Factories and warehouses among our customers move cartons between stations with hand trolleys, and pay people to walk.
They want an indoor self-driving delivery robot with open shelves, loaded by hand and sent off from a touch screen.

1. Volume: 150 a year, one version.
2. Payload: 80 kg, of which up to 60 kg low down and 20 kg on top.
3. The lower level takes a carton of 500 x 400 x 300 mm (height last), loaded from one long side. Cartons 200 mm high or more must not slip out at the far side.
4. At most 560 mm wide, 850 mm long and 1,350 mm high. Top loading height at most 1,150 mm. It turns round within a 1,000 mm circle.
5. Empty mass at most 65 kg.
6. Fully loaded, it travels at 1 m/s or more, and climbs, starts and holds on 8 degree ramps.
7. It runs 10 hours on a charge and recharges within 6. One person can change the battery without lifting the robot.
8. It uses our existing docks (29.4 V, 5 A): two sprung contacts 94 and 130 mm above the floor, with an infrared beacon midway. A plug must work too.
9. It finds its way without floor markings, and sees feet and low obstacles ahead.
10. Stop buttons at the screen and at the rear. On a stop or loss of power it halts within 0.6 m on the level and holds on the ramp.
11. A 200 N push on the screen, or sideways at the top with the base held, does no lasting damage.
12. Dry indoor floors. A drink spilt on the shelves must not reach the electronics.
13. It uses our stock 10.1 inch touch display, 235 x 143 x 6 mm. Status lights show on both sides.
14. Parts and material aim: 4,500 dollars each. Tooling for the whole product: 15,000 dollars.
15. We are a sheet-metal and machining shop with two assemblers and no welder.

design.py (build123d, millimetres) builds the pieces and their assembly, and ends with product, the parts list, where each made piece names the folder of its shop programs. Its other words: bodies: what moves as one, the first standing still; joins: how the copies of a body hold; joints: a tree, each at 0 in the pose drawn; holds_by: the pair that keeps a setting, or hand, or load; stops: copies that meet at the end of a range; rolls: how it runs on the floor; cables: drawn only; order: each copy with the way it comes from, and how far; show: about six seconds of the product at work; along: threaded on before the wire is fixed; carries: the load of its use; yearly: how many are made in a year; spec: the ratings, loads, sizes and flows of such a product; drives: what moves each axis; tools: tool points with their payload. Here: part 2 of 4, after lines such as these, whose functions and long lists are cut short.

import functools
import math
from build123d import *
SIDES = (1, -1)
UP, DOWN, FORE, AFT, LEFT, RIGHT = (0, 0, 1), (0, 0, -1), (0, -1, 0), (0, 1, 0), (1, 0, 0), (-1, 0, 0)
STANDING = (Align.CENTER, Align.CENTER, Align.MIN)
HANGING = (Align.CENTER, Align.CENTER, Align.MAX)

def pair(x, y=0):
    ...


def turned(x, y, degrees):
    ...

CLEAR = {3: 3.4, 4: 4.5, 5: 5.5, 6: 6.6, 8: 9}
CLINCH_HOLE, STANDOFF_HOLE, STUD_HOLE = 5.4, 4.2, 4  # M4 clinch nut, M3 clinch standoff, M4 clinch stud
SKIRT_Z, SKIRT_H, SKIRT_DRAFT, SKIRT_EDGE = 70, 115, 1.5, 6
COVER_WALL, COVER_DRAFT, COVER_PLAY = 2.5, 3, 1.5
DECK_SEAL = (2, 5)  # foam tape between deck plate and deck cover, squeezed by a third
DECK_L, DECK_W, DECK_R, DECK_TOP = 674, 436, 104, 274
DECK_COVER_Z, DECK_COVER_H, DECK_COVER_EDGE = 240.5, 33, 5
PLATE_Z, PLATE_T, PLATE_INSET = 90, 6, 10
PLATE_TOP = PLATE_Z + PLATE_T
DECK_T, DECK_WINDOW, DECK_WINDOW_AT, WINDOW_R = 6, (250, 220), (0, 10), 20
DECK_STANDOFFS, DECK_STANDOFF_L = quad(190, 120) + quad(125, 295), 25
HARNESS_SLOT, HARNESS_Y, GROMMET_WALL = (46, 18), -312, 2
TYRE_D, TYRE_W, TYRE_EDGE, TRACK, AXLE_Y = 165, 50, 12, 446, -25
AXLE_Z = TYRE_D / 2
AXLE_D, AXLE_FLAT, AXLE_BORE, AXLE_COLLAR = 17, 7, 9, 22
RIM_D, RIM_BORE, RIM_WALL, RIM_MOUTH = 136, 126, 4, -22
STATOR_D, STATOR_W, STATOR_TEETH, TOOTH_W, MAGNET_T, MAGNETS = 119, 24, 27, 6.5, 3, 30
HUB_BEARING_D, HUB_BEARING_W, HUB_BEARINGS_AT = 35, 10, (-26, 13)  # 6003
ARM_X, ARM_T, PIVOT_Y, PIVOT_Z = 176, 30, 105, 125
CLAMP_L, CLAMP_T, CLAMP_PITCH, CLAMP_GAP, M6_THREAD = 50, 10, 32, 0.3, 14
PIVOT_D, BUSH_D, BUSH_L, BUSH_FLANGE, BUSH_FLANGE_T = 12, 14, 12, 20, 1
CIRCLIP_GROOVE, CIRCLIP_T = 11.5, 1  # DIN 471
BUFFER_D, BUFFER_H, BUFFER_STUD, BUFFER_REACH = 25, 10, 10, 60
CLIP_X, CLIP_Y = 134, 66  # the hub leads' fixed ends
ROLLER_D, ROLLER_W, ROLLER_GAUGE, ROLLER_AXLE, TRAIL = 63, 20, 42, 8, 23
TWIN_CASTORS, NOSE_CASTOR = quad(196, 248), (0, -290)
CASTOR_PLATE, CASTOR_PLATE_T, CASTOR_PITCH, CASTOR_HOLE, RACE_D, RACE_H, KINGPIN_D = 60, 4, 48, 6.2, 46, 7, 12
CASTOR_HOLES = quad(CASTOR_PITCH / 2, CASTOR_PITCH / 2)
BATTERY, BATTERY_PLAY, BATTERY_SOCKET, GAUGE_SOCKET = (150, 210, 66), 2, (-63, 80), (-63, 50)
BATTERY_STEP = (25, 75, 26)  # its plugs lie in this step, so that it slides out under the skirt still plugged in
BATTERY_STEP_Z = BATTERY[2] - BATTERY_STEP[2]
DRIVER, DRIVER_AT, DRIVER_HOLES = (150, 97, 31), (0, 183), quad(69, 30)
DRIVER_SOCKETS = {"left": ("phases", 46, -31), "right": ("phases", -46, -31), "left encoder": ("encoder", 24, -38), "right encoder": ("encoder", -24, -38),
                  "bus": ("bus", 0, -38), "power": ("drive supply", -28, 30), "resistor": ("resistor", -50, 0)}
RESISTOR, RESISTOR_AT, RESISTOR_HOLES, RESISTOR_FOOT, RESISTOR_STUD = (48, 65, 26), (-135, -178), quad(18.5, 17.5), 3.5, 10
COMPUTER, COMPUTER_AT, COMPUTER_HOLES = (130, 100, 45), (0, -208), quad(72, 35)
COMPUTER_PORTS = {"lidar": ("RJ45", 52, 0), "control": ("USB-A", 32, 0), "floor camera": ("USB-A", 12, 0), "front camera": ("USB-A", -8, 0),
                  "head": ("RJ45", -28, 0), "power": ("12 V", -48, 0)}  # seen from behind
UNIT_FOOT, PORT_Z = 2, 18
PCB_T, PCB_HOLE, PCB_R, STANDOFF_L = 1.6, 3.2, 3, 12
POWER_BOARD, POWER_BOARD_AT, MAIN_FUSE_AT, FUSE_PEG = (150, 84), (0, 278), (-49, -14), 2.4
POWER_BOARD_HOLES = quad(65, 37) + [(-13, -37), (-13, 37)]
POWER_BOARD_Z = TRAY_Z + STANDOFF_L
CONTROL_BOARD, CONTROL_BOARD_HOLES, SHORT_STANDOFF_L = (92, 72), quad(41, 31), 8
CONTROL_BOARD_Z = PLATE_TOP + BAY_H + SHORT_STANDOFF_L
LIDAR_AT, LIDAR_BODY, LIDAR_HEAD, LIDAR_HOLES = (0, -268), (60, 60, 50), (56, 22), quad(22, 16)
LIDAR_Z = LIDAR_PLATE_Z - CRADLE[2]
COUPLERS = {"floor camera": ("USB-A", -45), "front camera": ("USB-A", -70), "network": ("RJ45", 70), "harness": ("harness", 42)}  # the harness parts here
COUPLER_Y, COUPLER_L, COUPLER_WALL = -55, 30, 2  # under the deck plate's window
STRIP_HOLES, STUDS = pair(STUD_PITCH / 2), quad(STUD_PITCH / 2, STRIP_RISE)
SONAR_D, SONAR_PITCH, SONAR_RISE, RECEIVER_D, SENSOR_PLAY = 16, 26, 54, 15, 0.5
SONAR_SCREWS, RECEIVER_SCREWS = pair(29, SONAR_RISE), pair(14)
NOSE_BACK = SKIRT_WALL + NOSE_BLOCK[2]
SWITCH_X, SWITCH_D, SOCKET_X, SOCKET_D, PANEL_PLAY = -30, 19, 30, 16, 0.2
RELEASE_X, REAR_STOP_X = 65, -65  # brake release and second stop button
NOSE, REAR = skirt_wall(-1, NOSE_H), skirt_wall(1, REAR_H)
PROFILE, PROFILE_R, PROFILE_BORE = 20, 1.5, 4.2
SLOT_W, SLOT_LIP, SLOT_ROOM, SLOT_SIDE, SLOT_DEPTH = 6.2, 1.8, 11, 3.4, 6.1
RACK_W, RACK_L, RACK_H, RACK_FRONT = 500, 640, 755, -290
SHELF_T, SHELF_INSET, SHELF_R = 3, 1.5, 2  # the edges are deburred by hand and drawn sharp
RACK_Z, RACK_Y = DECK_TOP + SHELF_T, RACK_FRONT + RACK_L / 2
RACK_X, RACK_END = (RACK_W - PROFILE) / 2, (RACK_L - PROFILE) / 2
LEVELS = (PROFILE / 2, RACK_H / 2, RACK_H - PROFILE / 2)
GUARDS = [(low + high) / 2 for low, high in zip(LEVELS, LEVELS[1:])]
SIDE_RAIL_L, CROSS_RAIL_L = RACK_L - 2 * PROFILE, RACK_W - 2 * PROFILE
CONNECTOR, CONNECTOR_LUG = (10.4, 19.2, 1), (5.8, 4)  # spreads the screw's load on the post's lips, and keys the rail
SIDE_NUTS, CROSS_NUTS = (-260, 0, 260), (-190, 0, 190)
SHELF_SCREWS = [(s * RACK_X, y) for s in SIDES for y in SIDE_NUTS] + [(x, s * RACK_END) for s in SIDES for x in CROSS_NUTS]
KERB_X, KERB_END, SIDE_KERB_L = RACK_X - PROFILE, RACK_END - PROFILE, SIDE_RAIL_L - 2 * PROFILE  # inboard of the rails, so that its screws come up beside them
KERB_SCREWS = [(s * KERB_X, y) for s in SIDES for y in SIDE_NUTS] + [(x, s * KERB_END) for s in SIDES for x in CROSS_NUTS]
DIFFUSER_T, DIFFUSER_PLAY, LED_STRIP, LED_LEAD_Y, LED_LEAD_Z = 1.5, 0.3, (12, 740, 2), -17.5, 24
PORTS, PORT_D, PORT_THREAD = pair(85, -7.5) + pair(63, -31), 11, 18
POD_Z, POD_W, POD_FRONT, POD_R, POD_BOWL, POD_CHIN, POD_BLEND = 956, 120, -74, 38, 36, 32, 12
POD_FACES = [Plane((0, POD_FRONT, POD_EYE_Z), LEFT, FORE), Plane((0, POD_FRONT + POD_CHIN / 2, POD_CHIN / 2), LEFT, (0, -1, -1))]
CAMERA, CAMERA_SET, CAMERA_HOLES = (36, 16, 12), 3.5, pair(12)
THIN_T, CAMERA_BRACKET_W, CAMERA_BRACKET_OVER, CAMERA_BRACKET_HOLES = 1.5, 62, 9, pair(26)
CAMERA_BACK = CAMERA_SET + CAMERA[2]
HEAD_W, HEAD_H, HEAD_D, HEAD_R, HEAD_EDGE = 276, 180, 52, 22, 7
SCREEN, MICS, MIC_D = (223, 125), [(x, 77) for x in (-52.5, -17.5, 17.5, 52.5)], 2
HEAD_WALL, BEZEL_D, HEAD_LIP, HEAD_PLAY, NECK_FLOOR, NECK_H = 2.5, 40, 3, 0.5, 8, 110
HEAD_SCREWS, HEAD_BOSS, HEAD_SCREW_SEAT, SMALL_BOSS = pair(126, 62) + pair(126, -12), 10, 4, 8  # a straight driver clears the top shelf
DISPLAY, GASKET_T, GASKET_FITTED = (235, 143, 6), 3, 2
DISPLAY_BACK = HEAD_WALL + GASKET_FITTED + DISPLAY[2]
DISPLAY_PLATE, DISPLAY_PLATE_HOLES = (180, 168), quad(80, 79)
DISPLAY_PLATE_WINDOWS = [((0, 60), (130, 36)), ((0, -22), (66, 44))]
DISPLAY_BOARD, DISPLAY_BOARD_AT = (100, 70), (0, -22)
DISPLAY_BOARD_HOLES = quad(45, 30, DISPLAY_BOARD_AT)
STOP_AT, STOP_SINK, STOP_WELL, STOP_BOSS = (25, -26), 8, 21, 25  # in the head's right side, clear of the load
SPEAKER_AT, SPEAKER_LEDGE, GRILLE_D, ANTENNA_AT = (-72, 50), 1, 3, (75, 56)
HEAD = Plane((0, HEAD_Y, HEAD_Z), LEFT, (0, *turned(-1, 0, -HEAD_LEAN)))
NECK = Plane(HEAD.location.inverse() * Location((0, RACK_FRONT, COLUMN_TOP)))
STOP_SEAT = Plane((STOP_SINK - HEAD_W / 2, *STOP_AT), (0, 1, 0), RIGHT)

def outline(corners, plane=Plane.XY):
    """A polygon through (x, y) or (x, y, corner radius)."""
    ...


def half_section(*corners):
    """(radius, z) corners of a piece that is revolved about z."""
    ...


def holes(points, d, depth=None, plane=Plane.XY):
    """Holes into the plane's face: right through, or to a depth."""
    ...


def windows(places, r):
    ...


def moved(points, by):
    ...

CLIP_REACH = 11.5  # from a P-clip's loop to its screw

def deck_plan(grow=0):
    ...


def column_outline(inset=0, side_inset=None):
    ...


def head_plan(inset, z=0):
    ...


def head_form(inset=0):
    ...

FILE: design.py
def make_head_back():
    outside, inside = Plane.XY.offset(-HEAD_D), Plane.XY.offset(HEAD_WALL - HEAD_D)
    with BuildPart() as back:
        add(head_form())
        extrude(NECK * column_outline(), NECK_H)  # the neck carries the column's outline up into the head
        add(head_form(HEAD_WALL), mode=Mode.SUBTRACT)
        extrude(NECK.offset(NECK_FLOOR) * column_outline(HEAD_WALL), NECK_H - NECK_FLOOR, mode=Mode.SUBTRACT)
        split(bisect_by=Plane.XY.offset(-BEZEL_D), keep=Keep.BOTTOM)
        with BuildSketch(Plane.XY.offset(-BEZEL_D - HEAD_LIP)):  # the lip's root
            add(head_plan(1))
            add(head_plan(2 * HEAD_WALL - HEAD_PLAY), mode=Mode.SUBTRACT)
        extrude(amount=HEAD_LIP)
        with BuildSketch(Plane.XY.offset(-BEZEL_D)):  # the lip, which locates the bezel
            add(head_plan(HEAD_WALL + HEAD_PLAY))
            add(head_plan(2 * HEAD_WALL - HEAD_PLAY), mode=Mode.SUBTRACT)
        extrude(amount=HEAD_LIP)
        with BuildSketch(inside.offset(-1)):
            with Locations(*HEAD_SCREWS):
                Circle(HEAD_BOSS / 2 + 1)
        extrude(amount=HEAD_D - BEZEL_D - HEAD_WALL + 1)
        with BuildSketch(inside):  # seat for the loudspeaker
            with Locations(SPEAKER_AT):
                Circle(SPEAKER_D / 2 + 2)
                Circle(SPEAKER_D / 2 - SPEAKER_RIM, mode=Mode.SUBTRACT)
        extrude(amount=HEAD_LIP)
        holes([SPEAKER_AT], SPEAKER_D + 2 * HEAD_PLAY, HEAD_LIP - SPEAKER_LEDGE, inside.offset(HEAD_LIP))
        extrude(NECK * column_outline(), NECK_FLOOR)
        with Locations(*[outside * Pos(*p) * Rot(180, 0, 0) for p in HEAD_SCREWS]):
            CounterBoreHole(CLEAR[4] / 2, HEAD_BOSS / 2 - 1, HEAD_D - BEZEL_D - HEAD_SCREW_SEAT, HEAD_D - BEZEL_D)
        holes([(0, 0)], STOP_BOSS + 2 * HEAD_PLAY, STOP_SINK, STOP_SEAT.offset(STOP_SINK))  # the lip clears the stop button's well
        grille = [(0, 0)] + [turned(r, 0, 360 * k / n) for r, n in ((5, 6), (10, 12), (15, 18)) for k in range(n)]
        holes(moved(grille, SPEAKER_AT), GRILLE_D, HEAD_WALL, inside)
        with Locations(*[NECK.offset(2 * NECK_FLOOR) * Pos(*p) for p in PORTS]):
            CounterBoreHole(CLEAR[5] / 2, HEAD_BOSS / 2 - 0.3, NECK_FLOOR, 2 * NECK_FLOOR)
        with BuildSketch(NECK):
            with Locations((0, HARNESS_Y - RACK_FRONT + 4)):
                SlotOverall(*HARNESS_SLOT)
        extrude(amount=NECK_FLOOR, mode=Mode.SUBTRACT)
    return back.part


def make_display_gasket():
    with BuildPart() as gasket:
        with BuildSketch():
            Rectangle(DISPLAY[0], DISPLAY[1] - 4)
            Rectangle(SCREEN[0] + 2, SCREEN[1] + 2, mode=Mode.SUBTRACT)
        extrude(amount=GASKET_T)
    return gasket.part


def make_display_plate():
    with BuildPart() as plate:
        extrude(windows([((0, 0), DISPLAY_PLATE)], 5), THIN_T)
        extrude(windows(DISPLAY_PLATE_WINDOWS, 5), THIN_T, mode=Mode.SUBTRACT)
        holes(DISPLAY_PLATE_HOLES, CLEAR[3])
        holes(DISPLAY_BOARD_HOLES, STANDOFF_HOLE)
    return plate.part


# ---------------------------------------------------------------- circuit boards

def bare_board(size, screw_holes):
    with BuildPart() as board:
        extrude(windows([((0, 0), size)], PCB_R), PCB_T)
        holes(screw_holes, PCB_HOLE)
    return board.part


def make_power_board():
    with BuildPart() as board:
        add(bare_board(POWER_BOARD, POWER_BOARD_HOLES))
        holes([MAIN_FUSE_AT], FUSE_PEG)
    return board.part


def make_control_board():
    return bare_board(CONTROL_BOARD, CONTROL_BOARD_HOLES)


# ---------------------------------------------------------------- bought: servo hub, about z, outboard up

HUB_INNER = ARM_X + ARM_T / 2 - TRACK / 2  # the axle's collar bears on the arm here
AXLE_END = HUB_INNER - ARM_T - 6
HUB_BOSS, HUB_SCREW_R, COIL_R, COIL_W, BALL_D, SEAL_GRIP = 44, 65.5, (39, 55), 32, 5, 0.25
BRAKE_D, BRAKE_W, BRAKE_COIL, BRAKE_DISC_T, BRAKE_GAP, LINING_R, LINING_T = 63, 16, (36, 52, 11), 2.5, 0.2, (50, 61), 0.8  # 540 N of springs give 12 N m
BALL_R = (AXLE_D + HUB_BEARING_D) / 4


def ring(inner, outer, z0, z1):
    with BuildPart() as part:
        revolve(half_section((inner / 2, z0), (outer / 2, z0), (outer / 2, z1), (inner / 2, z1)), Axis.Z)
    return part.part


def make_hub_axle():
    with BuildPart() as axle:
        add(ring(AXLE_BORE, AXLE_D, AXLE_END, HUB_BEARINGS_AT[1] + HUB_BEARING_W))
        add(ring(AXLE_BORE, AXLE_COLLAR, HUB_INNER, HUB_INNER + 2))
        chamfer(axle.edges().group_by(Axis.Z)[0], 0.8)
        with Locations((0, -AXLE_FLAT, HUB_INNER)):
            Box(AXLE_D, AXLE_D, 2 * ARM_T, align=(Align.CENTER, Align.MAX, Align.MAX), mode=Mode.SUBTRACT)
    return axle.part


def stator_teeth():
    with BuildSketch() as teeth:
        with PolarLocations(COIL_R[0] - 3, STATOR_TEETH):
            Rectangle(STATOR_D / 2 - COIL_R[0] + 1, TOOTH_W, align=(Align.MIN, Align.CENTER))
    return teeth.sketch


def make_hub_stator():
    with BuildPart() as stator:
        with BuildSketch():
            Circle(STATOR_D / 2)
            with PolarLocations(STATOR_D / 2, STATOR_TEETH, 180 / STATOR_TEETH):
                Rectangle(8, 2.5, mode=Mode.SUBTRACT)
            Circle(COIL_R[1] + 1, mode=Mode.SUBTRACT)
            add(stator_teeth())
            Circle(COIL_R[0] - 1)
            Circle(COIL_R[0] - 7, mode=Mode.SUBTRACT)
        extrude(amount=STATOR_W / 2, both=True)
        add(ring(AXLE_D, 2 * COIL_R[0] - 12, -STATOR_W / 2, 4 - STATOR_W / 2))
        add(ring(AXLE_D, AXLE_COLLAR, HUB_BEARINGS_AT[0] + HUB_BEARING_W, HUB_BEARINGS_AT[1]))
    return stator.part


def make_hub_winding():
    with BuildPart() as winding:
        add(ring(2 * COIL_R[0], 2 * COIL_R[1], -COIL_W / 2, COIL_W / 2))
        fillet(winding.edges().filter_by(GeomType.CIRCLE), 3)
        extrude(stator_teeth(), STATOR_W / 2, both=True, mode=Mode.SUBTRACT)
    return winding.part


def make_hub_brake_magnet():
    with BuildPart() as magnet:
        add(ring(AXLE_COLLAR, BRAKE_D, -BRAKE_W / 2, BRAKE_W / 2))
        add(ring(*BRAKE_COIL[:2], BRAKE_W / 2 - BRAKE_COIL[2], BRAKE_W / 2), mode=Mode.SUBTRACT)
    return magnet.part


def make_hub_brake_coil():
    return ring(*BRAKE_COIL[:2], BRAKE_W / 2 - BRAKE_COIL[2], BRAKE_W / 2 - 0.5)


def make_hub_brake_disc():
    """A dished armature, splined on the stator's sleeve, whose lining the springs press on the rim's wall."""
    # drawn released and fixed, without its springs and spline
    bore, dish, face = AXLE_COLLAR / 2, BRAKE_D / 2, TYRE_W / 2 - RIM_WALL - BRAKE_GAP
    pole, back = BRAKE_W / 2, face - LINING_T - BRAKE_DISC_T
    with BuildPart() as disc:
        revolve(half_section((bore, pole), (dish, pole), (dish, back), (LINING_R[1], back), (LINING_R[1], face), (LINING_R[0], face), (LINING_R[0], face - LINING_T),
                             (dish - BRAKE_DISC_T, face - LINING_T), (dish - BRAKE_DISC_T, pole + 4), (bore, pole + 4)), Axis.Z)
    return disc.part


def make_hub_encoder():
    with BuildPart() as encoder:
        add(ring(AXLE_COLLAR + 4, 2 * COIL_R[0] - 8, -STATOR_W / 2 - PCB_T, -STATOR_W / 2))
        with Locations((0, 0, -STATOR_W / 2 - PCB_T)):
            with PolarLocations(HUB_BOSS / 2 + 3, 4, angular_range=100):  # three Hall sensors and the encoder chip
                Box(5, 4, 1.5, align=HANGING)
    return encoder.part


def make_hub_encoder_ring():
    return ring(HUB_BOSS, HUB_BOSS + 12, RIM_MOUTH, HUB_BEARINGS_AT[0] + HUB_BEARING_W)


def make_hub_magnets():
    with BuildPart() as magnets:
        add(ring(RIM_BORE - 2 * MAGNET_T, RIM_BORE, -STATOR_W / 2, STATOR_W / 2))
        with PolarLocations(RIM_BORE / 2 - MAGNET_T, MAGNETS):
            Box(2 * MAGNET_T - 1.5, 1.5, STATOR_W, mode=Mode.SUBTRACT)
    return magnets.part


def make_hub_rim():
    face, seat = TYRE_W / 2, HUB_BEARINGS_AT[1]
    with BuildPart() as rim:
        revolve(half_section((0, face + 2), (HUB_BOSS / 2 + 2, face + 2), (HUB_BOSS / 2 + 6, face - 1), (RIM_BORE / 2 - 6, face - 1), (RIM_BORE / 2 - 4, face), (RIM_D / 2, face),
                             (RIM_D / 2, RIM_MOUTH), (RIM_BORE / 2, RIM_MOUTH), (RIM_BORE / 2, face - RIM_WALL), (HUB_BOSS / 2, face - RIM_WALL), (HUB_BOSS / 2, seat),
                             (HUB_BEARING_D / 2, seat), (HUB_BEARING_D / 2, seat + HUB_BEARING_W), (HUB_BEARING_D / 2 - 2, seat + HUB_BEARING_W),
                             (HUB_BEARING_D / 2 - 2, face - 1), (0, face - 1)), Axis.Z)
        with Locations((0, 0, face - 1)):
            with PolarLocations(RIM_BORE / 2 - 12, 6):  # screw heads
                Cylinder(3.5, 2, align=STANDING)
    return rim.part


def make_hub_cover():
    face, seat = RIM_MOUTH - RIM_WALL, HUB_BEARINGS_AT[0]
    with BuildPart() as cover:
        revolve(half_section((HUB_BEARING_D / 2 - 2, seat - 3.5), (HUB_BOSS / 2, seat - 3.5), (HUB_BOSS / 2 + 4, face), (RIM_D / 2, face), (RIM_D / 2, RIM_MOUTH), (RIM_BORE / 2, RIM_MOUTH),
                             (RIM_BORE / 2, RIM_MOUTH + 3), (RIM_BORE / 2 - 3, RIM_MOUTH + 3), (RIM_BORE / 2 - 3, RIM_MOUTH), (HUB_BOSS / 2, RIM_MOUTH),
                             (HUB_BOSS / 2, seat + HUB_BEARING_W), (HUB_BEARING_D / 2, seat + HUB_BEARING_W), (HUB_BEARING_D / 2, seat), (HUB_BEARING_D / 2 - 2, seat)), Axis.Z)
        with Locations((0, 0, face)):
            with PolarLocations(HUB_SCREW_R - 1, 6):  # screw heads
                Cylinder(2.8, 1.6, align=HANGING)
    return cover.part


def make_hub_seal():
    lip, seat, back, face = AXLE_D / 2 - SEAL_GRIP, HUB_BEARING_D / 2 - 2, HUB_BEARINGS_AT[0] - 0.5, HUB_BEARINGS_AT[0] - 3.5
    with BuildPart() as seal:
        revolve(half_section((lip, back), (lip, back - 1), (lip + 1.5, face), (seat, face), (seat, back), (seat - 1.5, back), (seat - 1.5, face + 1), (lip + 2.2, face + 1), (lip + 1.2, back)), Axis.Z)
    return seal.part


def make_hub_bearing_inner():
    with BuildPart() as inner:
        add(ring(AXLE_D, 2 * BALL_R - 3.5, 0, HUB_BEARING_W))
        with Locations((0, 0, HUB_BEARING_W / 2)):
            with PolarLocations(BALL_R, 10):
                Sphere(BALL_D / 2, rotation=(0, 0, 90))
    return inner.part


def make_hub_bearing_outer():
    with BuildPart() as outer:
        add(ring(2 * BALL_R + 3.5, HUB_BEARING_D, 0, HUB_BEARING_W))
        with Locations((0, 0, HUB_BEARING_W / 2)):
            Torus(BALL_R, BALL_D / 2 + 0.05, mode=Mode.SUBTRACT)
    return outer.part


def make_hub_tyre():
    with BuildPart() as tyre:
        revolve(half_section((RIM_D / 2, -TYRE_W / 2), (TYRE_D / 2, -TYRE_W / 2, TYRE_EDGE), (TYRE_D / 2, TYRE_W / 2, TYRE_EDGE), (RIM_D / 2, TYRE_W / 2)), Axis.Z)
    return tyre.part


# ---------------------------------------------------------------- bought: suspension and castors

def make_pivot_bush():
    with BuildPart() as bush:
        add(ring(PIVOT_D + 0.04, BUSH_D, BUSH_FLANGE_T - BUSH_L, 0))
        add(ring(PIVOT_D + 0.04, BUSH_FLANGE, 0, BUSH_FLANGE_T))
        chamfer(bush.edges().group_by(Axis.Z)[0].sort_by(SortBy.RADIUS)[-1], 0.5)
    return bush.part


def make_circlip():
    d = PIVOT_D
    with BuildPart() as clip:
        with BuildSketch():
            with Locations((0, 0.04 * d)):
                Circle(0.62 * d)
            with Locations(*pair(0.24 * d, -0.58 * d)):
                Circle(0.15 * d)
                Circle(0.06 * d, mode=Mode.SUBTRACT)
            Circle(CIRCLIP_GROOVE / 2, mode=Mode.SUBTRACT)
            Rectangle(0.2 * d, d, align=(Align.CENTER, Align.MAX), mode=Mode.SUBTRACT)
        extrude(amount=CIRCLIP_T)
    return clip.part


def make_rubber_buffer():
    with BuildPart() as buffer:
        Cylinder(BUFFER_D / 2, BUFFER_H, align=STANDING)
        fillet(buffer.edges().group_by(Axis.Z)[-1], 2)
        Cylinder(3, BUFFER_STUD, align=HANGING)
    return buffer.part


RACE_Z = PLATE_Z - CASTOR_PLATE_T - RACE_H


def make_castor_plate():
    with BuildPart() as plate:
        extrude(Plane.XY.offset(PLATE_Z) * windows([((0, 0), (CASTOR_PLATE, CASTOR_PLATE))], 6), -CASTOR_PLATE_T)
        revolve(half_section((0, RACE_Z - RACE_H), (KINGPIN_D / 2 + 3, RACE_Z - RACE_H), (KINGPIN_D / 2 + 3, RACE_Z - 4), (KINGPIN_D / 2, RACE_Z - 4), (KINGPIN_D / 2, RACE_Z),
                             (RACE_D / 2, RACE_Z), (RACE_D / 2, RACE_Z + RACE_H), (0, RACE_Z + RACE_H)), Axis.Z)
        holes(CASTOR_HOLES, CASTOR_HOLE, plane=Plane.XY.offset(PLATE_Z))
    return plate.part


def castor_fork(legs, leg_t, axle_l):
    hub, crown = ROLLER_D / 2, RACE_Z - RACE_H - 4
    with BuildPart() as fork:
        with Locations((0, 0, crown)):
            Cylinder(RACE_D / 2, RACE_Z - crown - 0.05, align=STANDING)
        for x in legs:
            with BuildSketch(Plane.YZ.offset(x)):
                Polygon((-TRAIL - 10, hub), (-TRAIL + 8, hub - 6), (RACE_D / 3, crown + 1), (-RACE_D / 3, crown + 1), align=None)
                with Locations((-TRAIL, hub)):
                    Circle(11)
            extrude(amount=leg_t / 2, both=True)
        with Locations((0, -TRAIL, hub)):
            Cylinder(ROLLER_AXLE / 2, axle_l, rotation=(0, 90, 0))
            with Locations(*pair(axle_l / 2)):
                Cylinder(ROLLER_AXLE / 2 + 2.5, 3, rotation=(0, 90, 0))
        holes([(0, 0)], KINGPIN_D + 0.1, RACE_H, Plane.XY.offset(RACE_Z))
        holes([(0, 0)], KINGPIN_D + 7, RACE_H - 3, Plane.XY.offset(RACE_Z - 3.95))
    return fork.part


def make_twin_castor_fork():
    return castor_fork([0], ROLLER_GAUGE - ROLLER_W - 0.4, ROLLER_GAUGE + ROLLER_W - 2.6)


def make_nose_castor_fork():
    return castor_fork([s * (ROLLER_W / 2 + 1.7) for s in SIDES], 3, ROLLER_W + 6)


def make_castor_wheel():
    r, w, hub = ROLLER_D / 2, ROLLER_W / 2, ROLLER_AXLE / 2
    half = [(hub + 0.05, w - 3), (hub + 4, w - 3), (hub + 4, w), (hub + 8, w), (hub + 9, w - 2), (r - 10, w - 2), (r - 9, w), (r, w, 5)]
    with BuildPart() as wheel:
        revolve(half_section(*[(c[0], -c[1], *c[2:]) for c in half], *half[::-1]), Axis.Z)
    return wheel.part


# ---------------------------------------------------------------- bought: electrics

# No plug fits a socket of another voltage or use. Nose and grip: wide, thick, long
PLUGS = {"RJ45": ((11.7, 6.6, 11), (13, 9, 16)), "USB-A": ((12, 4.5, 9), (16, 8, 16)), "USB-C": ((8.3, 2.4, 6.5), (12.3, 6.5, 18)), "U.FL": ((2, 2, 1), (3, 3, 2)),
         "12 V": ((3.9, 6.9, 7), (6.9, 8.3, 7)), "harness": ((15.9, 6.9, 7), (16.9, 8.3, 7)),  # Micro-Fit 3.0, 2 and 10 ways
         "drive supply": ((14.4, 8, 8), (15.2, 12, 10)), "resistor": ((9.6, 7, 7), (10.2, 11, 9)), "bus": ((13.4, 5, 6), (14, 8, 8)),  # terminal plugs, pitch 7.62, 5.08 and 3.5
         "phases": ((18.6, 6, 7), (21, 8.5, 9)),  # MR60
         "encoder": ((12.5, 2.8, 3), (13.8, 4, 3)), "microphones": ((7.5, 2.8, 3), (8.8, 4, 3)),  # JST GH, 10 and 6 ways
         "RS485": ((8.8, 3.4, 5), (9.8, 4.5, 2)), "receiver": ((6.8, 3.4, 5), (7.8, 4.5, 2)), "speaker": ((4.8, 3.4, 5), (5.8, 4.5, 2))}  # JST PH, 4, 3 and 2 ways
UNKEYED, KEY_T, SHROUD = ("USB-A", "USB-C", "U.FL"), 0.6, 1.2  # the tongue that keys a USB plug is left off
XT60, XT30 = (15.5, 8), (10.2, 5.2)
XH, VH = (2.5, 0.8, 4.1, -0.5, 7.5), (3.96, -1.7, 5.2, -1.4, 13)  # JST housings: pitch, length past the pitches, width, offset from the pins, height
VH_LATCH = (3.8, 1.7)
HEADER_FLOOR, XT_TOP, XT_GRIP, XT60_SINK, XT60_PITCH, XT30_PITCH, XT60_CONTACT = 0.8, 10.1, 8, 3, 7.2, 5, 4.6


def nose_outline(kind):
    wide, thick, _ = PLUGS[kind][0]
    with BuildSketch() as nose:
        Rectangle(wide, thick)
        if kind not in UNKEYED:
            with Locations((0, thick / 2)):
                Rectangle(wide / 4, 2 * KEY_T)
    return nose.sketch


def ports(plane, places):
    """Sockets (kind, x, y) that are let into a unit's face."""
    for kind, x, y in places:
        extrude(plane * (Pos(x, y) * nose_outline(kind)), -PLUGS[kind][0][2], mode=Mode.SUBTRACT)


def header_height(kind):
    return PLUGS[kind][0][2] + HEADER_FLOOR


def headers(plane, places):
    """Sockets that stand on a board."""
    for kind, x, y in places:
        with Locations(plane * Pos(x, y)):
            Box(*[side + 2 * SHROUD for side in PLUGS[kind][0][:2]], header_height(kind), align=STANDING)
        ports(plane.offset(header_height(kind)), [(kind, x, y)])


def make_plug(kind):
    """Its shoulder lies on z = 0, its nose points down."""
    nose, grip = PLUGS[kind]
    with BuildPart() as plug:
        extrude(nose_outline(kind), -nose[2])
        chamfer(plug.edges().group_by(Axis.Z)[0], 0.2)
        extrude(windows([((0, 0), grip[:2])], 1), grip[2])
    return plug.part


def coupler_size(kind):
    return [side + 2 * COUPLER_WALL for side in PLUGS[kind][1][:2]]


def make_coupler(kind):
    """The socket on a lead of the upper body."""
    with BuildPart() as coupler:
        extrude(windows([((0, 0), coupler_size(kind))], 1), -COUPLER_L)
        ports(Plane.XY, [(kind, 0, 0)])
    return coupler.part


def make_jst_plug(family, ways):
    pitch, ends, width, offset, height = family
    with BuildPart() as plug:
        with Locations((0, offset)):
            Box(pitch * ways + ends, width, height, align=STANDING)
        if family is VH:
            with Locations((0, offset + (width + VH_LATCH[1]) / 2)):
                Box(*VH_LATCH, height, align=STANDING)
        chamfer(plug.edges().group_by(Axis.Z)[0], 0.3)
        with GridLocations(pitch, 0, ways, 1):
            Box(0.9, 0.9, height - 2, align=STANDING, mode=Mode.SUBTRACT)
    return plug.part


def make_xt_plug(size):
    # its nose, inside the board's socket, is left off
    with BuildPart() as plug:
        Box(*size, XT_GRIP, align=STANDING)
        chamfer(plug.edges().filter_by(Axis.Z).group_by(Axis.X)[0], 0.3 * size[1])  # its key
    return plug.part


def make_battery_plug():
    with BuildPart() as plug:
        Box(*XT60, XT60_SINK, align=HANGING)
        Box(*XT60, XT_GRIP, align=STANDING)
        chamfer(plug.edges().filter_by(Axis.Z).group_by(Axis.X)[0], 2.5)  # its key
        holes(pair(XT60_PITCH / 2), XT60_CONTACT)
    return plug.part


def make_battery():
    with BuildPart() as battery:
        extrude(windows([((0, 0), BATTERY[:2])], 4), BATTERY[2])
        fillet(battery.edges().filter_by(Plane.XY), 2)
        with Locations((-BATTERY[0] / 2, BATTERY[1] / 2, BATTERY_STEP_Z)):
            Box(*BATTERY_STEP, align=(Align.MIN, Align.MAX, Align.MIN), mode=Mode.SUBTRACT)
        with Locations((*BATTERY_SOCKET, BATTERY_STEP_Z)):  # sunk XT60 socket
            Box(*XT60, 2 * XT60_SINK, mode=Mode.SUBTRACT)
        ports(Plane.XY.offset(BATTERY_STEP_Z), [("RS485", *GAUGE_SOCKET)])
    return battery.part


def make_motor_driver():
    with BuildPart() as driver:
        extrude(windows([((0, 0), DRIVER[:2])], 3), UNIT_FOOT)
        Box(DRIVER[0] - 26, DRIVER[1], DRIVER[2], align=STANDING)
        with Locations((8, 0, DRIVER[2])):
            with GridLocations(8, 0, 11, 1):  # cooling slots
                Box(4, 34, 4, mode=Mode.SUBTRACT)
        ports(Plane.XY.offset(DRIVER[2]), DRIVER_SOCKETS.values())
        holes(DRIVER_HOLES, CLEAR[4])
    return driver.part


def make_braking_resistor():
    width, length, height = RESISTOR
    with BuildPart() as resistor:
        Box(width, length, RESISTOR_FOOT, align=STANDING)
        Box(height, length, height, align=STANDING)
        with Locations((0, 0, height)):
            with GridLocations(4.5, 0, 5, 1):  # fins
                Box(2.5, length, 6, mode=Mode.SUBTRACT)
        with Locations((0, 0, height / 2)):  # solder studs
            Cylinder(2, length + 2 * RESISTOR_STUD, rotation=(90, 0, 0))
        holes(RESISTOR_HOLES, CLEAR[4])
    return resistor.part


COMPUTER_FACE = Plane((0, COMPUTER[1] / 2, PORT_Z), RIGHT, AFT)


def make_computer():
    with BuildPart() as computer:
        extrude(windows([((0, 0), (COMPUTER[0] + 26, COMPUTER[1] - 14))], 3), UNIT_FOOT)
        Box(*COMPUTER, align=STANDING)
        with Locations((0, 0, COMPUTER[2])):
            with GridLocations(8, 0, 15, 1):  # fins
                Box(5, COMPUTER[1], 20, mode=Mode.SUBTRACT)
        ports(COMPUTER_FACE, COMPUTER_PORTS.values())
        holes(COMPUTER_HOLES, CLEAR[4])
    return computer.part


LIDAR_SOCKET, LIDAR_THREAD = (-15, 18), 6
LIDAR_PORTS = {"data": ("RJ45", 0, 0), "power": ("12 V", -30, 0)}  # seen from behind
LIDAR_FACE = Plane((LIDAR_SOCKET[0], LIDAR_BODY[1] / 2, LIDAR_SOCKET[1]), RIGHT, AFT)


def make_lidar():
    with BuildPart() as lidar:
        extrude(windows([((0, 0), LIDAR_BODY[:2])], 5), LIDAR_BODY[2] - 2)
        revolve(half_section((0, 0), (LIDAR_HEAD[0] / 2, 0), (LIDAR_HEAD[0] / 2, LIDAR_BODY[2] + 2), (LIDAR_HEAD[0] / 2 - 2, LIDAR_BODY[2] + LIDAR_HEAD[1] - 2, 2),
                             (0, LIDAR_BODY[2] + LIDAR_HEAD[1] - 2)), Axis.Z)
        ports(LIDAR_FACE, LIDAR_PORTS.values())
        holes(LIDAR_HOLES, 3, LIDAR_THREAD, Plane((0, 0, 0), LEFT, DOWN))
    return lidar.part


def make_depth_camera():
    with BuildPart() as camera:
        extrude(windows([((0, 0), CAMERA[:2])], 2), CAMERA[2])
        holes(pair(11), 7, 1, Plane.XY.offset(CAMERA[2]))  # emitter and lens
        holes(CAMERA_HOLES, 3, LIDAR_THREAD, Plane((0, 0, 0), LEFT, DOWN))
        ports(Plane((0, 0, 0), LEFT, DOWN), [("USB-C", 0, 0)])
    return camera.part


def nose_sensor(size, eyes, d, screws, socket):
    with BuildPart() as sensor:
        extrude(windows([((0, 0), size)], 2), -PCB_T)
        with Locations(*eyes):
            Cylinder(d / 2, NOSE_BACK, align=STANDING)
        holes(eyes, d - 3, 0.8, Plane.XY.offset(NOSE_BACK))
        headers(Plane((0, 0, -PCB_T), LEFT, DOWN), [(socket, 0, 0)])
        holes(screws, PCB_HOLE)
    return sensor.part


def make_ultrasonic_sensor():
    return nose_sensor((68, 20), pair(SONAR_PITCH / 2), SONAR_D, moved(SONAR_SCREWS, (0, -SONAR_RISE)), "RS485")


def make_dock_receiver():
    return nose_sensor((36, 17), [(0, 0)], RECEIVER_D, RECEIVER_SCREWS, "receiver")


TERMINAL_T, TERMINAL_L, TERMINAL_BARREL = 0.8, 18, 5


def make_ring_terminal():
    with BuildPart() as terminal:
        Cylinder(4.25, TERMINAL_T, align=STANDING)
        Box(TERMINAL_L / 2, 4, TERMINAL_T, align=(Align.MIN, Align.CENTER, Align.MIN))
        with BuildSketch(Plane.YZ.offset(TERMINAL_L)):
            with Locations((0, TERMINAL_BARREL / 2 + 0.1)):
                Circle(TERMINAL_BARREL / 2)
        extrude(amount=-10.5)
        holes([(0, 0)], 4.3, plane=Plane.XY.offset(1))
    return terminal.part


SWITCH_HEAD, SWITCH_THREAD, SWITCH_DEEP, SWITCH_TAB, SWITCH_NUT = (22, 2), 16, 30, 7, (22, 3)  # 19 mm panel push button
BUTTON_D, BUTTON_H, BUTTON_RAISE, BUTTON_TRAVEL = 14.5, 2.8, 0.3, 2.5
SOCKET_FRONT, SOCKET_FLANGE, SOCKET_DEEP, SOCKET_CUP, SOCKET_BORE, SOCKET_PINS, SOCKET_NUT = 11.5, (19, 2.5), 7.5, 4.5, 13.2, 7.6, (18, 2)  # GX16, from the panel's back


def make_power_switch_body():
    with BuildPart() as body:
        Cylinder(SWITCH_HEAD[0] / 2, SWITCH_HEAD[1], align=STANDING)
        chamfer(body.edges().group_by(Axis.Z)[-1], 0.8)
        Cylinder(SWITCH_D / 2, SWITCH_THREAD, align=HANGING)
        Cylinder(SWITCH_D / 2 - 1, SWITCH_DEEP, align=HANGING)
        with GridLocations(4.75, 0, 3, 1):  # solder tabs
            Box(0.5, 2.8, SWITCH_DEEP + SWITCH_TAB, align=HANGING)
        holes([(0, 0)], BUTTON_D + 0.1, BUTTON_H - BUTTON_RAISE + BUTTON_TRAVEL, Plane.XY.offset(SWITCH_HEAD[1]))
    return body.part


def make_power_switch_button():
    with BuildPart() as button:
        with Locations((0, 0, SWITCH_HEAD[1] + BUTTON_RAISE)):
            Cylinder(BUTTON_D / 2, BUTTON_H, align=HANGING)
        fillet(button.edges().group_by(Axis.Z)[-1], 0.25)
    return button.part


def make_charging_socket():
    with BuildPart() as socket:
        Cylinder(SOCKET_D / 2, SOCKET_FRONT, align=STANDING)
        Cylinder(SOCKET_FLANGE[0] / 2, SOCKET_FLANGE[1], align=HANGING)
        Cylinder(SOCKET_D / 2, SOCKET_DEEP, align=HANGING)
        holes([(0, 0)], SOCKET_BORE, SOCKET_FRONT, Plane.XY.offset(SOCKET_FRONT))
        with Locations((0, 0, SOCKET_FRONT - 3)):
            with PolarLocations(SOCKET_PINS / 2, 3, 90):  # pins, with their solder cups
                Cylinder(1, SOCKET_FRONT - 3 + SOCKET_DEEP + SOCKET_CUP, align=HANGING)
    return socket.part


EMERGENCY_STOP_D = 16  # threaded body in the hole
EMERGENCY_STOP_COLLAR = 20  # collar diameter
EMERGENCY_STOP_COLLAR_H = 5  # collar height
EMERGENCY_STOP_HEAD = 30  # mushroom head diameter

EMERGENCY_STOP_HEAD_H = 14  # head height
EMERGENCY_STOP_RISE = 27  # head's top above the panel, without a key
EMERGENCY_STOP_TRAVEL = 4  # travel to the latch
EMERGENCY_STOP_KEY_D = 0  # lock barrel in the head, 0 for twist release
EMERGENCY_STOP_PANEL = 2  # panel thickness that it is drawn for
EMERGENCY_STOP_MAX_PANEL = 3.5  # thickest panel
EMERGENCY_STOP_NUT = 20  # fixing ring diameter
EMERGENCY_STOP_NUT_H = 4  # fixing ring height
EMERGENCY_STOP_DEEP = 28  # depth behind the panel's front, without solder tabs
EMERGENCY_STOP_BLOCK_W = 8.8  # width of one contact block
EMERGENCY_STOP_BLOCK_L = 17.8  # length of the contact blocks
EMERGENCY_STOP_BLOCKS = 2  # contact blocks side by side
EMERGENCY_STOP_SCREW = 0  # head of a terminal screw, turned from behind (0: solder tabs)
EMERGENCY_STOP_TERM_W = 2.8  # solder tab's width (0: screw terminals)
EMERGENCY_STOP_TERM_T = 0.5  # solder tab's thickness
EMERGENCY_STOP_TERM_L = 6  # solder tab's length


def make_emergency_stop_body():
    with BuildPart() as body:
        Cylinder(EMERGENCY_STOP_COLLAR / 2, EMERGENCY_STOP_COLLAR_H, align=(Align.CENTER, Align.CENTER, Align.MIN))
        fillet(body.edges().group_by(Axis.Z)[-1], 1.2)
        Cylinder(EMERGENCY_STOP_D / 2, EMERGENCY_STOP_MAX_PANEL + EMERGENCY_STOP_NUT_H + 2, rotation=(180, 0, 0), align=(Align.CENTER, Align.CENTER, Align.MIN))
        with Locations((0, 0, EMERGENCY_STOP_COLLAR_H)):
            Cylinder(0.41 * EMERGENCY_STOP_D + 0.15, 2 * EMERGENCY_STOP_TRAVEL + 2, mode=Mode.SUBTRACT)  # the head's stem slides here
    return body.part


def make_emergency_stop_head():
    with BuildPart() as head:
        with Locations((0, 0, EMERGENCY_STOP_RISE - EMERGENCY_STOP_HEAD_H / 2)):
            Cylinder(EMERGENCY_STOP_HEAD / 2, EMERGENCY_STOP_HEAD_H)
        fillet(head.edges().group_by(Axis.Z)[-1], 0.5 * EMERGENCY_STOP_HEAD_H)
        fillet(head.edges().group_by(Axis.Z)[0], 1.5)
        with Locations((0, 0, EMERGENCY_STOP_COLLAR_H - 0.8)):
            Cylinder(0.41 * EMERGENCY_STOP_D, EMERGENCY_STOP_RISE - EMERGENCY_STOP_COLLAR_H - 2, align=(Align.CENTER, Align.CENTER, Align.MIN))
        if EMERGENCY_STOP_KEY_D:
            with Locations((0, 0, EMERGENCY_STOP_RISE - 1)):
                Cylinder(EMERGENCY_STOP_KEY_D / 2, 5, align=(Align.CENTER, Align.CENTER, Align.MIN))
            with Locations((0, 0, EMERGENCY_STOP_RISE + 4)):
                Box(2, 0.55 * EMERGENCY_STOP_KEY_D, 6, mode=Mode.SUBTRACT)  # keyway
        else:
            with BuildSketch(Plane.XY.offset(EMERGENCY_STOP_RISE)):  # arrows that show the way to turn
                for a in (0, 120, 240):
                    SlotArc(CenterArc((0, 0), 0.19 * EMERGENCY_STOP_HEAD, a, 60), 0.035 * EMERGENCY_STOP_HEAD)
                    with Locations(Location((0.19 * EMERGENCY_STOP_HEAD * math.cos(math.radians(a)), 0.19 * EMERGENCY_STOP_HEAD * math.sin(math.radians(a)), 0), (0, 0, a + 30))):
                        RegularPolygon(0.07 * EMERGENCY_STOP_HEAD, 3)
            extrude(amount=-0.7, mode=Mode.SUBTRACT)
    return head.part


def make_emergency_stop_nut():
    with BuildPart() as nut:
        with Locations((0, 0, -EMERGENCY_STOP_PANEL - EMERGENCY_STOP_NUT_H / 2)):
            Cylinder(EMERGENCY_STOP_NUT / 2, EMERGENCY_STOP_NUT_H)
            with PolarLocations(EMERGENCY_STOP_NUT / 2, 12):
                Cylinder(0.05 * EMERGENCY_STOP_NUT, EMERGENCY_STOP_NUT_H, mode=Mode.SUBTRACT)
            Cylinder(EMERGENCY_STOP_D / 2, EMERGENCY_STOP_NUT_H, mode=Mode.SUBTRACT)
    return nut.part


def make_emergency_stop_contacts():
    top = -EMERGENCY_STOP_MAX_PANEL - EMERGENCY_STOP_NUT_H - 2
    with BuildPart() as contacts:
        with Locations((0, 0, top - 3)):
            Box(EMERGENCY_STOP_COLLAR, EMERGENCY_STOP_COLLAR, 6)  # coupling on the body's end
        fillet(contacts.edges().filter_by(Axis.Z), 2)
        with Locations((0, 0, (top - 6 - EMERGENCY_STOP_DEEP) / 2)):
            with GridLocations(EMERGENCY_STOP_BLOCK_W, 0, EMERGENCY_STOP_BLOCKS, 1):
                Box(EMERGENCY_STOP_BLOCK_W - 0.3, EMERGENCY_STOP_BLOCK_L, EMERGENCY_STOP_DEEP + top - 6)
        if EMERGENCY_STOP_SCREW:
            with GridLocations(EMERGENCY_STOP_BLOCK_W, EMERGENCY_STOP_BLOCK_L, EMERGENCY_STOP_BLOCKS, 2):
                with Locations((0, 0, 8 - EMERGENCY_STOP_DEEP)):
                    Box(4.5, 12, 4.5, mode=Mode.SUBTRACT)  # the wire goes in at the block's end
            with GridLocations(EMERGENCY_STOP_BLOCK_W, EMERGENCY_STOP_BLOCK_L - 10, EMERGENCY_STOP_BLOCKS, 2):
                with Locations((0, 0, -EMERGENCY_STOP_DEEP)):
                    Cylinder(EMERGENCY_STOP_SCREW / 2 + 0.5, 6, mode=Mode.SUBTRACT)
                with Locations((0, 0, 2.2 - EMERGENCY_STOP_DEEP)):
                    Cylinder(EMERGENCY_STOP_SCREW / 2, 2.4)  # terminal screw, sunk
                with Locations((0, 0, 1 - EMERGENCY_STOP_DEEP)):
                    Box(EMERGENCY_STOP_SCREW, 1, 1.6, mode=Mode.SUBTRACT)
        else:
            with Locations((0, 0, -EMERGENCY_STOP_DEEP - EMERGENCY_STOP_TERM_L / 2)):
                with GridLocations(EMERGENCY_STOP_BLOCK_W, EMERGENCY_STOP_BLOCK_L - 1.6 * EMERGENCY_STOP_TERM_W, EMERGENCY_STOP_BLOCKS, 2):
                    Box(EMERGENCY_STOP_TERM_W, EMERGENCY_STOP_TERM_T, EMERGENCY_STOP_TERM_L)
    return contacts.part


def make_panel_nut(d, flats, height):
    with BuildPart() as nut:
        with BuildSketch():
            RegularPolygon(flats / 2, 6, major_radius=False)
            Circle(d / 2, mode=Mode.SUBTRACT)
        extrude(amount=height)
    return nut.part


CLIP_D, CLIP_W, CLIP_T, CLIP_LINER, CLIP_BEND, CLIP_HOLE, CLIP_END = 6, 12, 0.8, 1.5, 1.5, 5.3, 17.5  # rubber-lined P-clip
CLIP_LOOP, CLIP_LEGS = CLIP_D / 2 + CLIP_LINER + CLIP_T, 2 * CLIP_T


def make_clip_band():
    loop, bend, upper = CLIP_LOOP - CLIP_T / 2, CLIP_BEND + CLIP_T / 2, 1.5 * CLIP_T + 0.02
    fall = math.degrees(math.asin((CLIP_LOOP - upper - bend) / (loop + bend)))
    throat = turned(loop + bend, 0, fall)[0]
    with BuildPart() as band:
        with BuildLine(Plane.XZ) as path:
            Line((CLIP_END, CLIP_T / 2), (0, CLIP_T / 2))
            CenterArc((0, CLIP_LOOP), loop, -90, -270 - fall)
            CenterArc((throat, upper + bend), bend, 180 - fall, 90 + fall)
            Line((throat, upper), (CLIP_END, upper))
        with BuildSketch(Plane((CLIP_END, 0, CLIP_T / 2), AFT, RIGHT)):
            Rectangle(CLIP_W, CLIP_T)
        sweep(path=path.line)
        holes([(CLIP_REACH, 0)], CLIP_HOLE)
    return band.part


def make_clip_liner():
    with BuildPart() as liner:
        with BuildSketch(Plane.YZ.shift_origin((0, 0, CLIP_T))):
            Rectangle(CLIP_W + 2, CLIP_LINER, align=(Align.CENTER, Align.MIN))
        revolve(axis=Axis((0, 0, CLIP_LOOP), AFT), revolution_arc=275)
    return liner.part


def make_harness_grommet():
    with BuildPart() as grommet:
        for grow, z, height in ((GROMMET_WALL, -GROMMET_WALL, GROMMET_WALL), (0, 0, DECK_T), (GROMMET_WALL, DECK_T, GROMMET_WALL)):
            with BuildSketch(Plane.XY.offset(z)):
                SlotOverall(*[side + 2 * grow for side in HARNESS_SLOT])
                SlotOverall(*[side - 2 * GROMMET_WALL for side in HARNESS_SLOT], mode=Mode.SUBTRACT)
            extrude(amount=height)
    return grommet.part


def make_deck_seal():
    with BuildPart() as seal:
        with BuildSketch():
            add(deck_plan(DECK_SEAL[0]))
            add(deck_plan(), mode=Mode.SUBTRACT)
        extrude(amount=DECK_SEAL[1])
    return seal.part


def make_led_strip():
    with BuildPart() as strip:
        Box(*LED_STRIP[:2], 0.5, align=STANDING)
        with GridLocations(0, LED_STRIP[1] / 24, 1, 24):
            Box(5, 5, LED_STRIP[2], align=STANDING)
    return strip.part


def make_display():
    with BuildPart() as display:
        Box(*DISPLAY, align=STANDING)
    return display.part


DISPLAY_SOCKETS = {"network": ("RJ45", -4, 26), "power": ("12 V", 12, 26), "speaker": ("speaker", -34, -24), "microphones": ("microphones", 20, -24),
                   "antenna": ("U.FL", 35, -14)}  # on its back, y downward


def make_display_board():
    with BuildPart() as board:
        add(bare_board(DISPLAY_BOARD, moved(DISPLAY_BOARD_HOLES, (0, -DISPLAY_BOARD_AT[1]))))
        headers(Plane((0, 0, 0), LEFT, DOWN), DISPLAY_SOCKETS.values())
        with Locations((-8, 2)):  # heat sink on the processor
            Box(28, 28, 8, align=HANGING)
            with Locations((0, 0, -8)):
                with GridLocations(4, 0, 6, 1):
                    Box(2, 28, 10, mode=Mode.SUBTRACT)
    return board.part


SPEAKER_D = 40  # outside diameter
SPEAKER_H = 5.5  # depth over all
SPEAKER_RIM = 2.6  # width of the gasket on the rim
SPEAKER_RIM_H = 0.7  # gasket thickness
SPEAKER_TRAY = 3  # basket depth, rim to floor
SPEAKER_FLOOR = 32.6  # diameter of the basket's floor
SPEAKER_CUP = 17  # magnet cup diameter
SPEAKER_VENT = 3.5  # vents in the floor


def make_speaker_basket():
    a, b, g = SPEAKER_D / 2 - SPEAKER_RIM - 0.8, SPEAKER_FLOOR / 2, -SPEAKER_RIM_H
    with BuildPart() as basket:
        with BuildSketch(Plane.XZ):  # 0.5 mm sheet, pressed to a tray with a flat rim
            with BuildLine():
                Polyline((0, -SPEAKER_TRAY), (b, -SPEAKER_TRAY), (a, g), (SPEAKER_D / 2, g), (SPEAKER_D / 2, g - 0.5), (a + 0.5, g - 0.5), (b + 0.4, -SPEAKER_TRAY - 0.5), (0, -SPEAKER_TRAY - 0.5), close=True)
            make_face()
        revolve(axis=Axis.Z)
        with PolarLocations((SPEAKER_CUP + SPEAKER_FLOOR) / 4, 6):
            Cylinder(SPEAKER_VENT / 2, 100, mode=Mode.SUBTRACT)
        with Locations((0, 0, -SPEAKER_H)):
            Cylinder(SPEAKER_CUP / 2, SPEAKER_H - SPEAKER_TRAY, align=(Align.CENTER, Align.CENTER, Align.MIN))  # the magnet in its cup
        fillet(basket.edges().group_by(Axis.Z)[0], 0.5)
    return basket.part


def make_speaker_cone():
    a, g, c = SPEAKER_D / 2 - SPEAKER_RIM, -SPEAKER_RIM_H, SPEAKER_CUP * 0.36
    roll, low = 0.07 * SPEAKER_D, -SPEAKER_TRAY + 0.6
    with BuildPart() as cone:
        with BuildSketch(Plane.XZ):  # rim, roll, cone and dome: one curve drawn twice, 0.25 mm apart
            with BuildLine():
                for up in (0, 0.25):
                    Line((a - 0.02, g + up), (a - 0.8, g + up))
                    ThreePointArc((a - 0.8, g + up), (a - 0.8 - roll / 2, g + up + 0.1 * roll), (a - 0.8 - roll, g + up))
                    Line((a - 0.8 - roll, g + up), (c, low + up))
                    ThreePointArc((c, low + up), (c / 2, low + up + 0.19 * c), (0, low + up + 0.25 * c))
                Line((a - 0.02, g), (a - 0.02, g + 0.25))
                Line((0, low + 0.25 * c), (0, low + 0.25 * c + 0.25))
            make_face()
        revolve(axis=Axis.Z)
    return cone.part


def make_speaker_gasket():
    with BuildPart() as gasket:
        Cylinder(SPEAKER_D / 2, SPEAKER_RIM_H, align=(Align.CENTER, Align.CENTER, Align.MAX))
        Cylinder(SPEAKER_D / 2 - SPEAKER_RIM, SPEAKER_RIM_H, align=(Align.CENTER, Align.CENTER, Align.MAX), mode=Mode.SUBTRACT)
    return gasket.part


def make_speaker_terminals():
    wide = (SPEAKER_FLOOR - SPEAKER_CUP) / 2 - 0.6
    with BuildPart() as terminals:
        with Locations((0, -(SPEAKER_FLOOR + SPEAKER_CUP) / 4, -SPEAKER_TRAY - 0.5)):
            Box(SPEAKER_CUP * 0.38, wide, 0.6, align=(Align.CENTER, Align.CENTER, Align.MAX))
        with Locations((-SPEAKER_CUP * 0.1, -(SPEAKER_FLOOR + SPEAKER_CUP) / 4, -SPEAKER_TRAY - 1.1), (SPEAKER_CUP * 0.1, -(SPEAKER_FLOOR + SPEAKER_CUP) / 4, -SPEAKER_TRAY - 1.1)):
            Cylinder(min(wide, SPEAKER_CUP * 0.2) * 0.4, 0.2, align=(Align.CENTER, Align.CENTER, Align.MAX))  # solder
    return terminals.part


ANTENNA, MIC_STRIP = (50, 12, 0.8), (124, 8, 2.5)


def make_antenna():
    with BuildPart() as antenna:
        Box(*ANTENNA, align=STANDING)
    return antenna.part


def make_microphone_array():
    with BuildPart() as strip:
        Box(*MIC_STRIP, align=HANGING)
        holes([(x, 0) for x, _ in MICS], MIC_D, 1)
    return strip.part


# ---------------------------------------------------------------- bought: fasteners

def make_cap_screw(m, length):
    head, key = {4: (7, 3), 5: (8.5, 4), 6: (10, 5), 8: (13, 6)}[m]
    return socket_screw(m, length, key, m, [(m / 2, 0), (head / 2, 0), (head / 2, 0.9 * m), (head / 2 - 0.1 * m, m)])


def make_button_screw(m, length):
    head, high, key = {3: (5.7, 1.65, 2), 4: (7.6, 2.2, 2.5), 5: (9.5, 2.75, 3)}[m]
    return socket_screw(m, length, key, high, [(m / 2, 0), (head / 2, 0), (head / 2, 0.15 * high), (0.36 * head, 0.75 * high, 0.25 * head), (0.2 * head, high)])


def make_cover_screw():
    """ISO 7380-2 M4 x 8: its flange spreads the load on the plastic."""
    return socket_screw(4, 8, 2.5, 2.2, [(2, 0), (4.7, 0), (4.7, 0.8), (3.6, 0.8), (2.7, 1.8, 2), (1.5, 2.2)])


def make_castor_bolt():
    with BuildPart() as bolt:
        with BuildSketch():
            RegularPolygon(5, 6, major_radius=False)
        extrude(amount=4)
        Cylinder(3, 10, align=HANGING)
        chamfer(bolt.edges().group_by(Axis.Z)[0], 0.6)
    return bolt.part


def make_sunk_screw(m, length):
    return socket_screw(m, length, 0.625 * m, 0, [(m / 2, -0.62 * m), (1.12 * m, 0)])


def socket_screw(m, length, key, top, head):
    with BuildPart() as screw:
        revolve(half_section((0, -length), (0.4 * m, -length), (m / 2, 0.1 * m - length), *head, (0, top)), Axis.Z)
        with BuildSketch(Plane.XY.offset(top)):
            RegularPolygon(key / 2, 6, major_radius=False)
        extrude(amount=-0.35 * m, mode=Mode.SUBTRACT)
    return screw.part


M4_NUT_H = 3.2


def make_hexagon_nut():
    with BuildPart() as nut:
        with BuildSketch():
            RegularPolygon(3.5, 6, major_radius=False)
            Circle(2, mode=Mode.SUBTRACT)
        extrude(amount=M4_NUT_H)
    return nut.part


def make_clinch_nut():
    with BuildPart() as nut:
        add(ring(4, 7.9, 0, 2))
        add(ring(4, CLINCH_HOLE, -0.9, 0))
    return nut.part


def make_pin(d, length):
    with BuildPart() as pin:
        Cylinder(d / 2, length, align=STANDING)
        chamfer(pin.edges().group_by(Axis.Z)[-1], 0.4)
    return pin.part


DECK_STANDOFF_STUD, DECK_STANDOFF_THREAD = 5, 10


def make_deck_standoff():
    with BuildPart() as standoff:
        with BuildSketch():
            RegularPolygon(3.5, 6, major_radius=False)
        extrude(amount=-DECK_STANDOFF_L)
        Cylinder(2, DECK_STANDOFF_STUD, align=STANDING)
        holes([(0, 0)], 4, DECK_STANDOFF_THREAD, Plane.YX.offset(DECK_STANDOFF_L))
    return standoff.part


NUT_L, NUT_W, NUT_T, NUT_RIB, NUT_BALL = 16, 10, 3.6, 0.9, 3


def make_slot_nut():
    half = [(SLOT_W / 2 - 0.2, NUT_RIB), (SLOT_W / 2 - 0.2, 0), (NUT_W / 2, 0), (NUT_W / 2, -1.6), (NUT_W / 2 - NUT_T + 1.6, -NUT_T)]
    with BuildPart() as nut:
        extrude(outline(half + [(-x, y) for x, y in half[::-1]], Plane.YZ), NUT_L / 2, both=True)
        holes([(0, 0)], 4)
        with Locations((NUT_L / 3, 0, SLOT_LIP - SLOT_DEPTH + NUT_BALL / 2)):  # the sprung ball that keeps it in place
            Sphere(NUT_BALL / 2)
    return nut.part


def make_rail_connector():
    """It lies behind the post's lips, under the screw's head; its lugs reach into the rail's upper and lower slots."""
    with BuildPart() as connector:
        Box(*CONNECTOR, align=STANDING)
        with GridLocations(0, CONNECTOR[1] - CONNECTOR[2], 1, 2):
            Box(CONNECTOR_LUG[0], CONNECTOR[2], SLOT_LIP + CONNECTOR_LUG[1], align=HANGING)
        holes([(0, 0)], 5.2)
    return connector.part


# ---------------------------------------------------------------- where the copies go

def level(z):
    return Plane.XY.offset(z)


def on(plane, points, lift=0, turn=0):
    return [plane.location * Pos(*p, lift) * Rot(0, 0, turn) for p in points]


def under(plane, points, lift=0, turn=0):
    return [plane.location * Pos(*p, lift) * Rot(0, 0, turn) * Rot(180, 0, 0) for p in points]


def across(x, y, z, s):
    """z along the robot's x, toward side s; y up."""
    return Plane((x, y, z), (0, s, 0), (s, 0, 0)).location


SKIRT_NOSE, SKIRT_REAR = (Plane(Pos(0, 0, SKIRT_Z) * p.location) for p in (NOSE, REAR))
COLUMN = Plane((0, RACK_FRONT, DECK_TOP))
POD = Pos(0, RACK_FRONT, POD_Z)
EYES = [Plane(POD * face.location) for face in POD_FACES]
HUBS = [across(s * TRACK / 2, AXLE_Y, AXLE_Z, s) for s in SIDES]
CLIPS = [Location((s * CLIP_X, CLIP_Y, PLATE_TOP), (0, 0, 90 - 90 * s)) for s in SIDES]
ROLLERS = [(x + s * ROLLER_GAUGE / 2, y - TRAIL, ROLLER_D / 2) for x, y in TWIN_CASTORS for s in SIDES] + [(NOSE_CASTOR[0], NOSE_CASTOR[1] - TRAIL, ROLLER_D / 2)]
CLAMP_Z = AXLE_Z - AXLE_FLAT - CLAMP_T
RAIL_HEIGHTS = [RACK_Z + z for z in LEVELS]
SIDE_RAILS = [(s * RACK_X, RACK_Y, z) for z in RAIL_HEIGHTS for s in SIDES] + [(RACK_X, RACK_Y, RACK_Z + z) for z in GUARDS]
FRONT_RAILS, REAR_RAILS = ([(0, RACK_Y + end * RACK_END, z) for z in RAIL_HEIGHTS] for end in (-1, 1))
RAILS = ([(Plane(p, LEFT, AFT), SIDE_RAIL_L) for p in SIDE_RAILS] + [(Plane(p, UP, LEFT), CROSS_RAIL_L) for p in FRONT_RAILS + REAR_RAILS])
RAIL_ENDS = [place * Rot(0, 0, 90 * (length == CROSS_RAIL_L)) for plane, length in RAILS
             for place in on(plane, [(0, 0)], length / 2 + SLOT_LIP) + under(plane, [(0, 0)], -length / 2 - SLOT_LIP)]
SHELF_FIXINGS = moved(SHELF_SCREWS, (0, RACK_Y))
SIDE_FIXINGS, CROSS_FIXINGS = SHELF_FIXINGS[:2 * len(SIDE_NUTS)], SHELF_FIXINGS[2 * len(SIDE_NUTS):]
RACK_TOP = RACK_Z + RACK_H
KERB_Z = RACK_TOP + SHELF_T
KERBS = ([Plane((s * KERB_X, RACK_Y, KERB_Z + PROFILE / 2), LEFT, AFT) for s in SIDES]
         + [Plane((0, RACK_Y + s * KERB_END, KERB_Z + PROFILE / 2), UP, LEFT) for s in SIDES])
KERB_FIXINGS = moved(KERB_SCREWS, (0, RACK_Y))
DISPLAY_BOARD_Z = -DISPLAY_BACK - SHORT_STANDOFF_L - PCB_T
SPEAKER_PLACE = under(HEAD, [SPEAKER_AT], HEAD_WALL + SPEAKER_LEDGE - HEAD_D, 180)[0]
STOP_PLACES = [Plane(HEAD.location * STOP_SEAT.location), Plane(SKIRT_REAR.location * Pos(REAR_STOP_X, 0))]
TERMINAL_Z = -NOSE_BACK - TERMINAL_T - M4_NUT_H  # between two nuts, so that no plastic lies in the contact's clamp
TERMINALS = [under(SKIRT_NOSE, [p], TERMINAL_Z, turn)[0] for p, turn in zip(STUDS[::2], (0, 45))]
POWER_TOP, CONTROL_TOP = Plane((*POWER_BOARD_AT, POWER_BOARD_Z + PCB_T)), level(CONTROL_BOARD_Z + PCB_T)
HEAVY_LEADS, MEDIUM_LEADS = ("battery", "driver"), ("head", "computer", "charger")


def mouths(face, places, standing=False):
    """For each socket of a unit: its kind, and the plane on which the plug's shoulder lies."""
    return {name: (kind, Plane(face * Pos(x, y, header_height(kind) * standing))) for name, (kind, x, y) in places.items()}


MOUTHS = {
    "driver": mouths(Pos(*DRIVER_AT, PLATE_Z + DRIVER[2]), DRIVER_SOCKETS),
    "computer": mouths(Pos(*COMPUTER_AT, PLATE_TOP) * COMPUTER_FACE.location, COMPUTER_PORTS),
    "lidar": mouths(Pos(*LIDAR_AT, LIDAR_Z) * LIDAR_FACE.location, LIDAR_PORTS),
    "nose": mouths(under(SKIRT_NOSE, [(0, 0)], -NOSE_BACK - PCB_T)[0], {"sonar": ("RS485", 0, -SONAR_RISE), "receiver": ("receiver", 0, 0)}, standing=True),
    "battery": mouths(Pos(0, 0, PLATE_Z + BATTERY_STEP_Z), {"gauge": ("RS485", *GAUGE_SOCKET)}),
    "deck": mouths(Plane((0, COUPLER_Y, DECK_COVER_Z + COVER_WALL), RIGHT, AFT).location, {name: (kind, -x, coupler_size(kind)[1] / 2) for name, (kind, x) in COUPLERS.items()}),
    "pod": {name: ("USB-C", Plane(under(eye, [(0, 0)], -CAMERA_BACK)[0])) for name, eye in zip(("front camera", "floor camera"), EYES)},
    "display": mouths(under(HEAD, [DISPLAY_BOARD_AT], DISPLAY_BOARD_Z)[0], DISPLAY_SOCKETS, standing=True)}
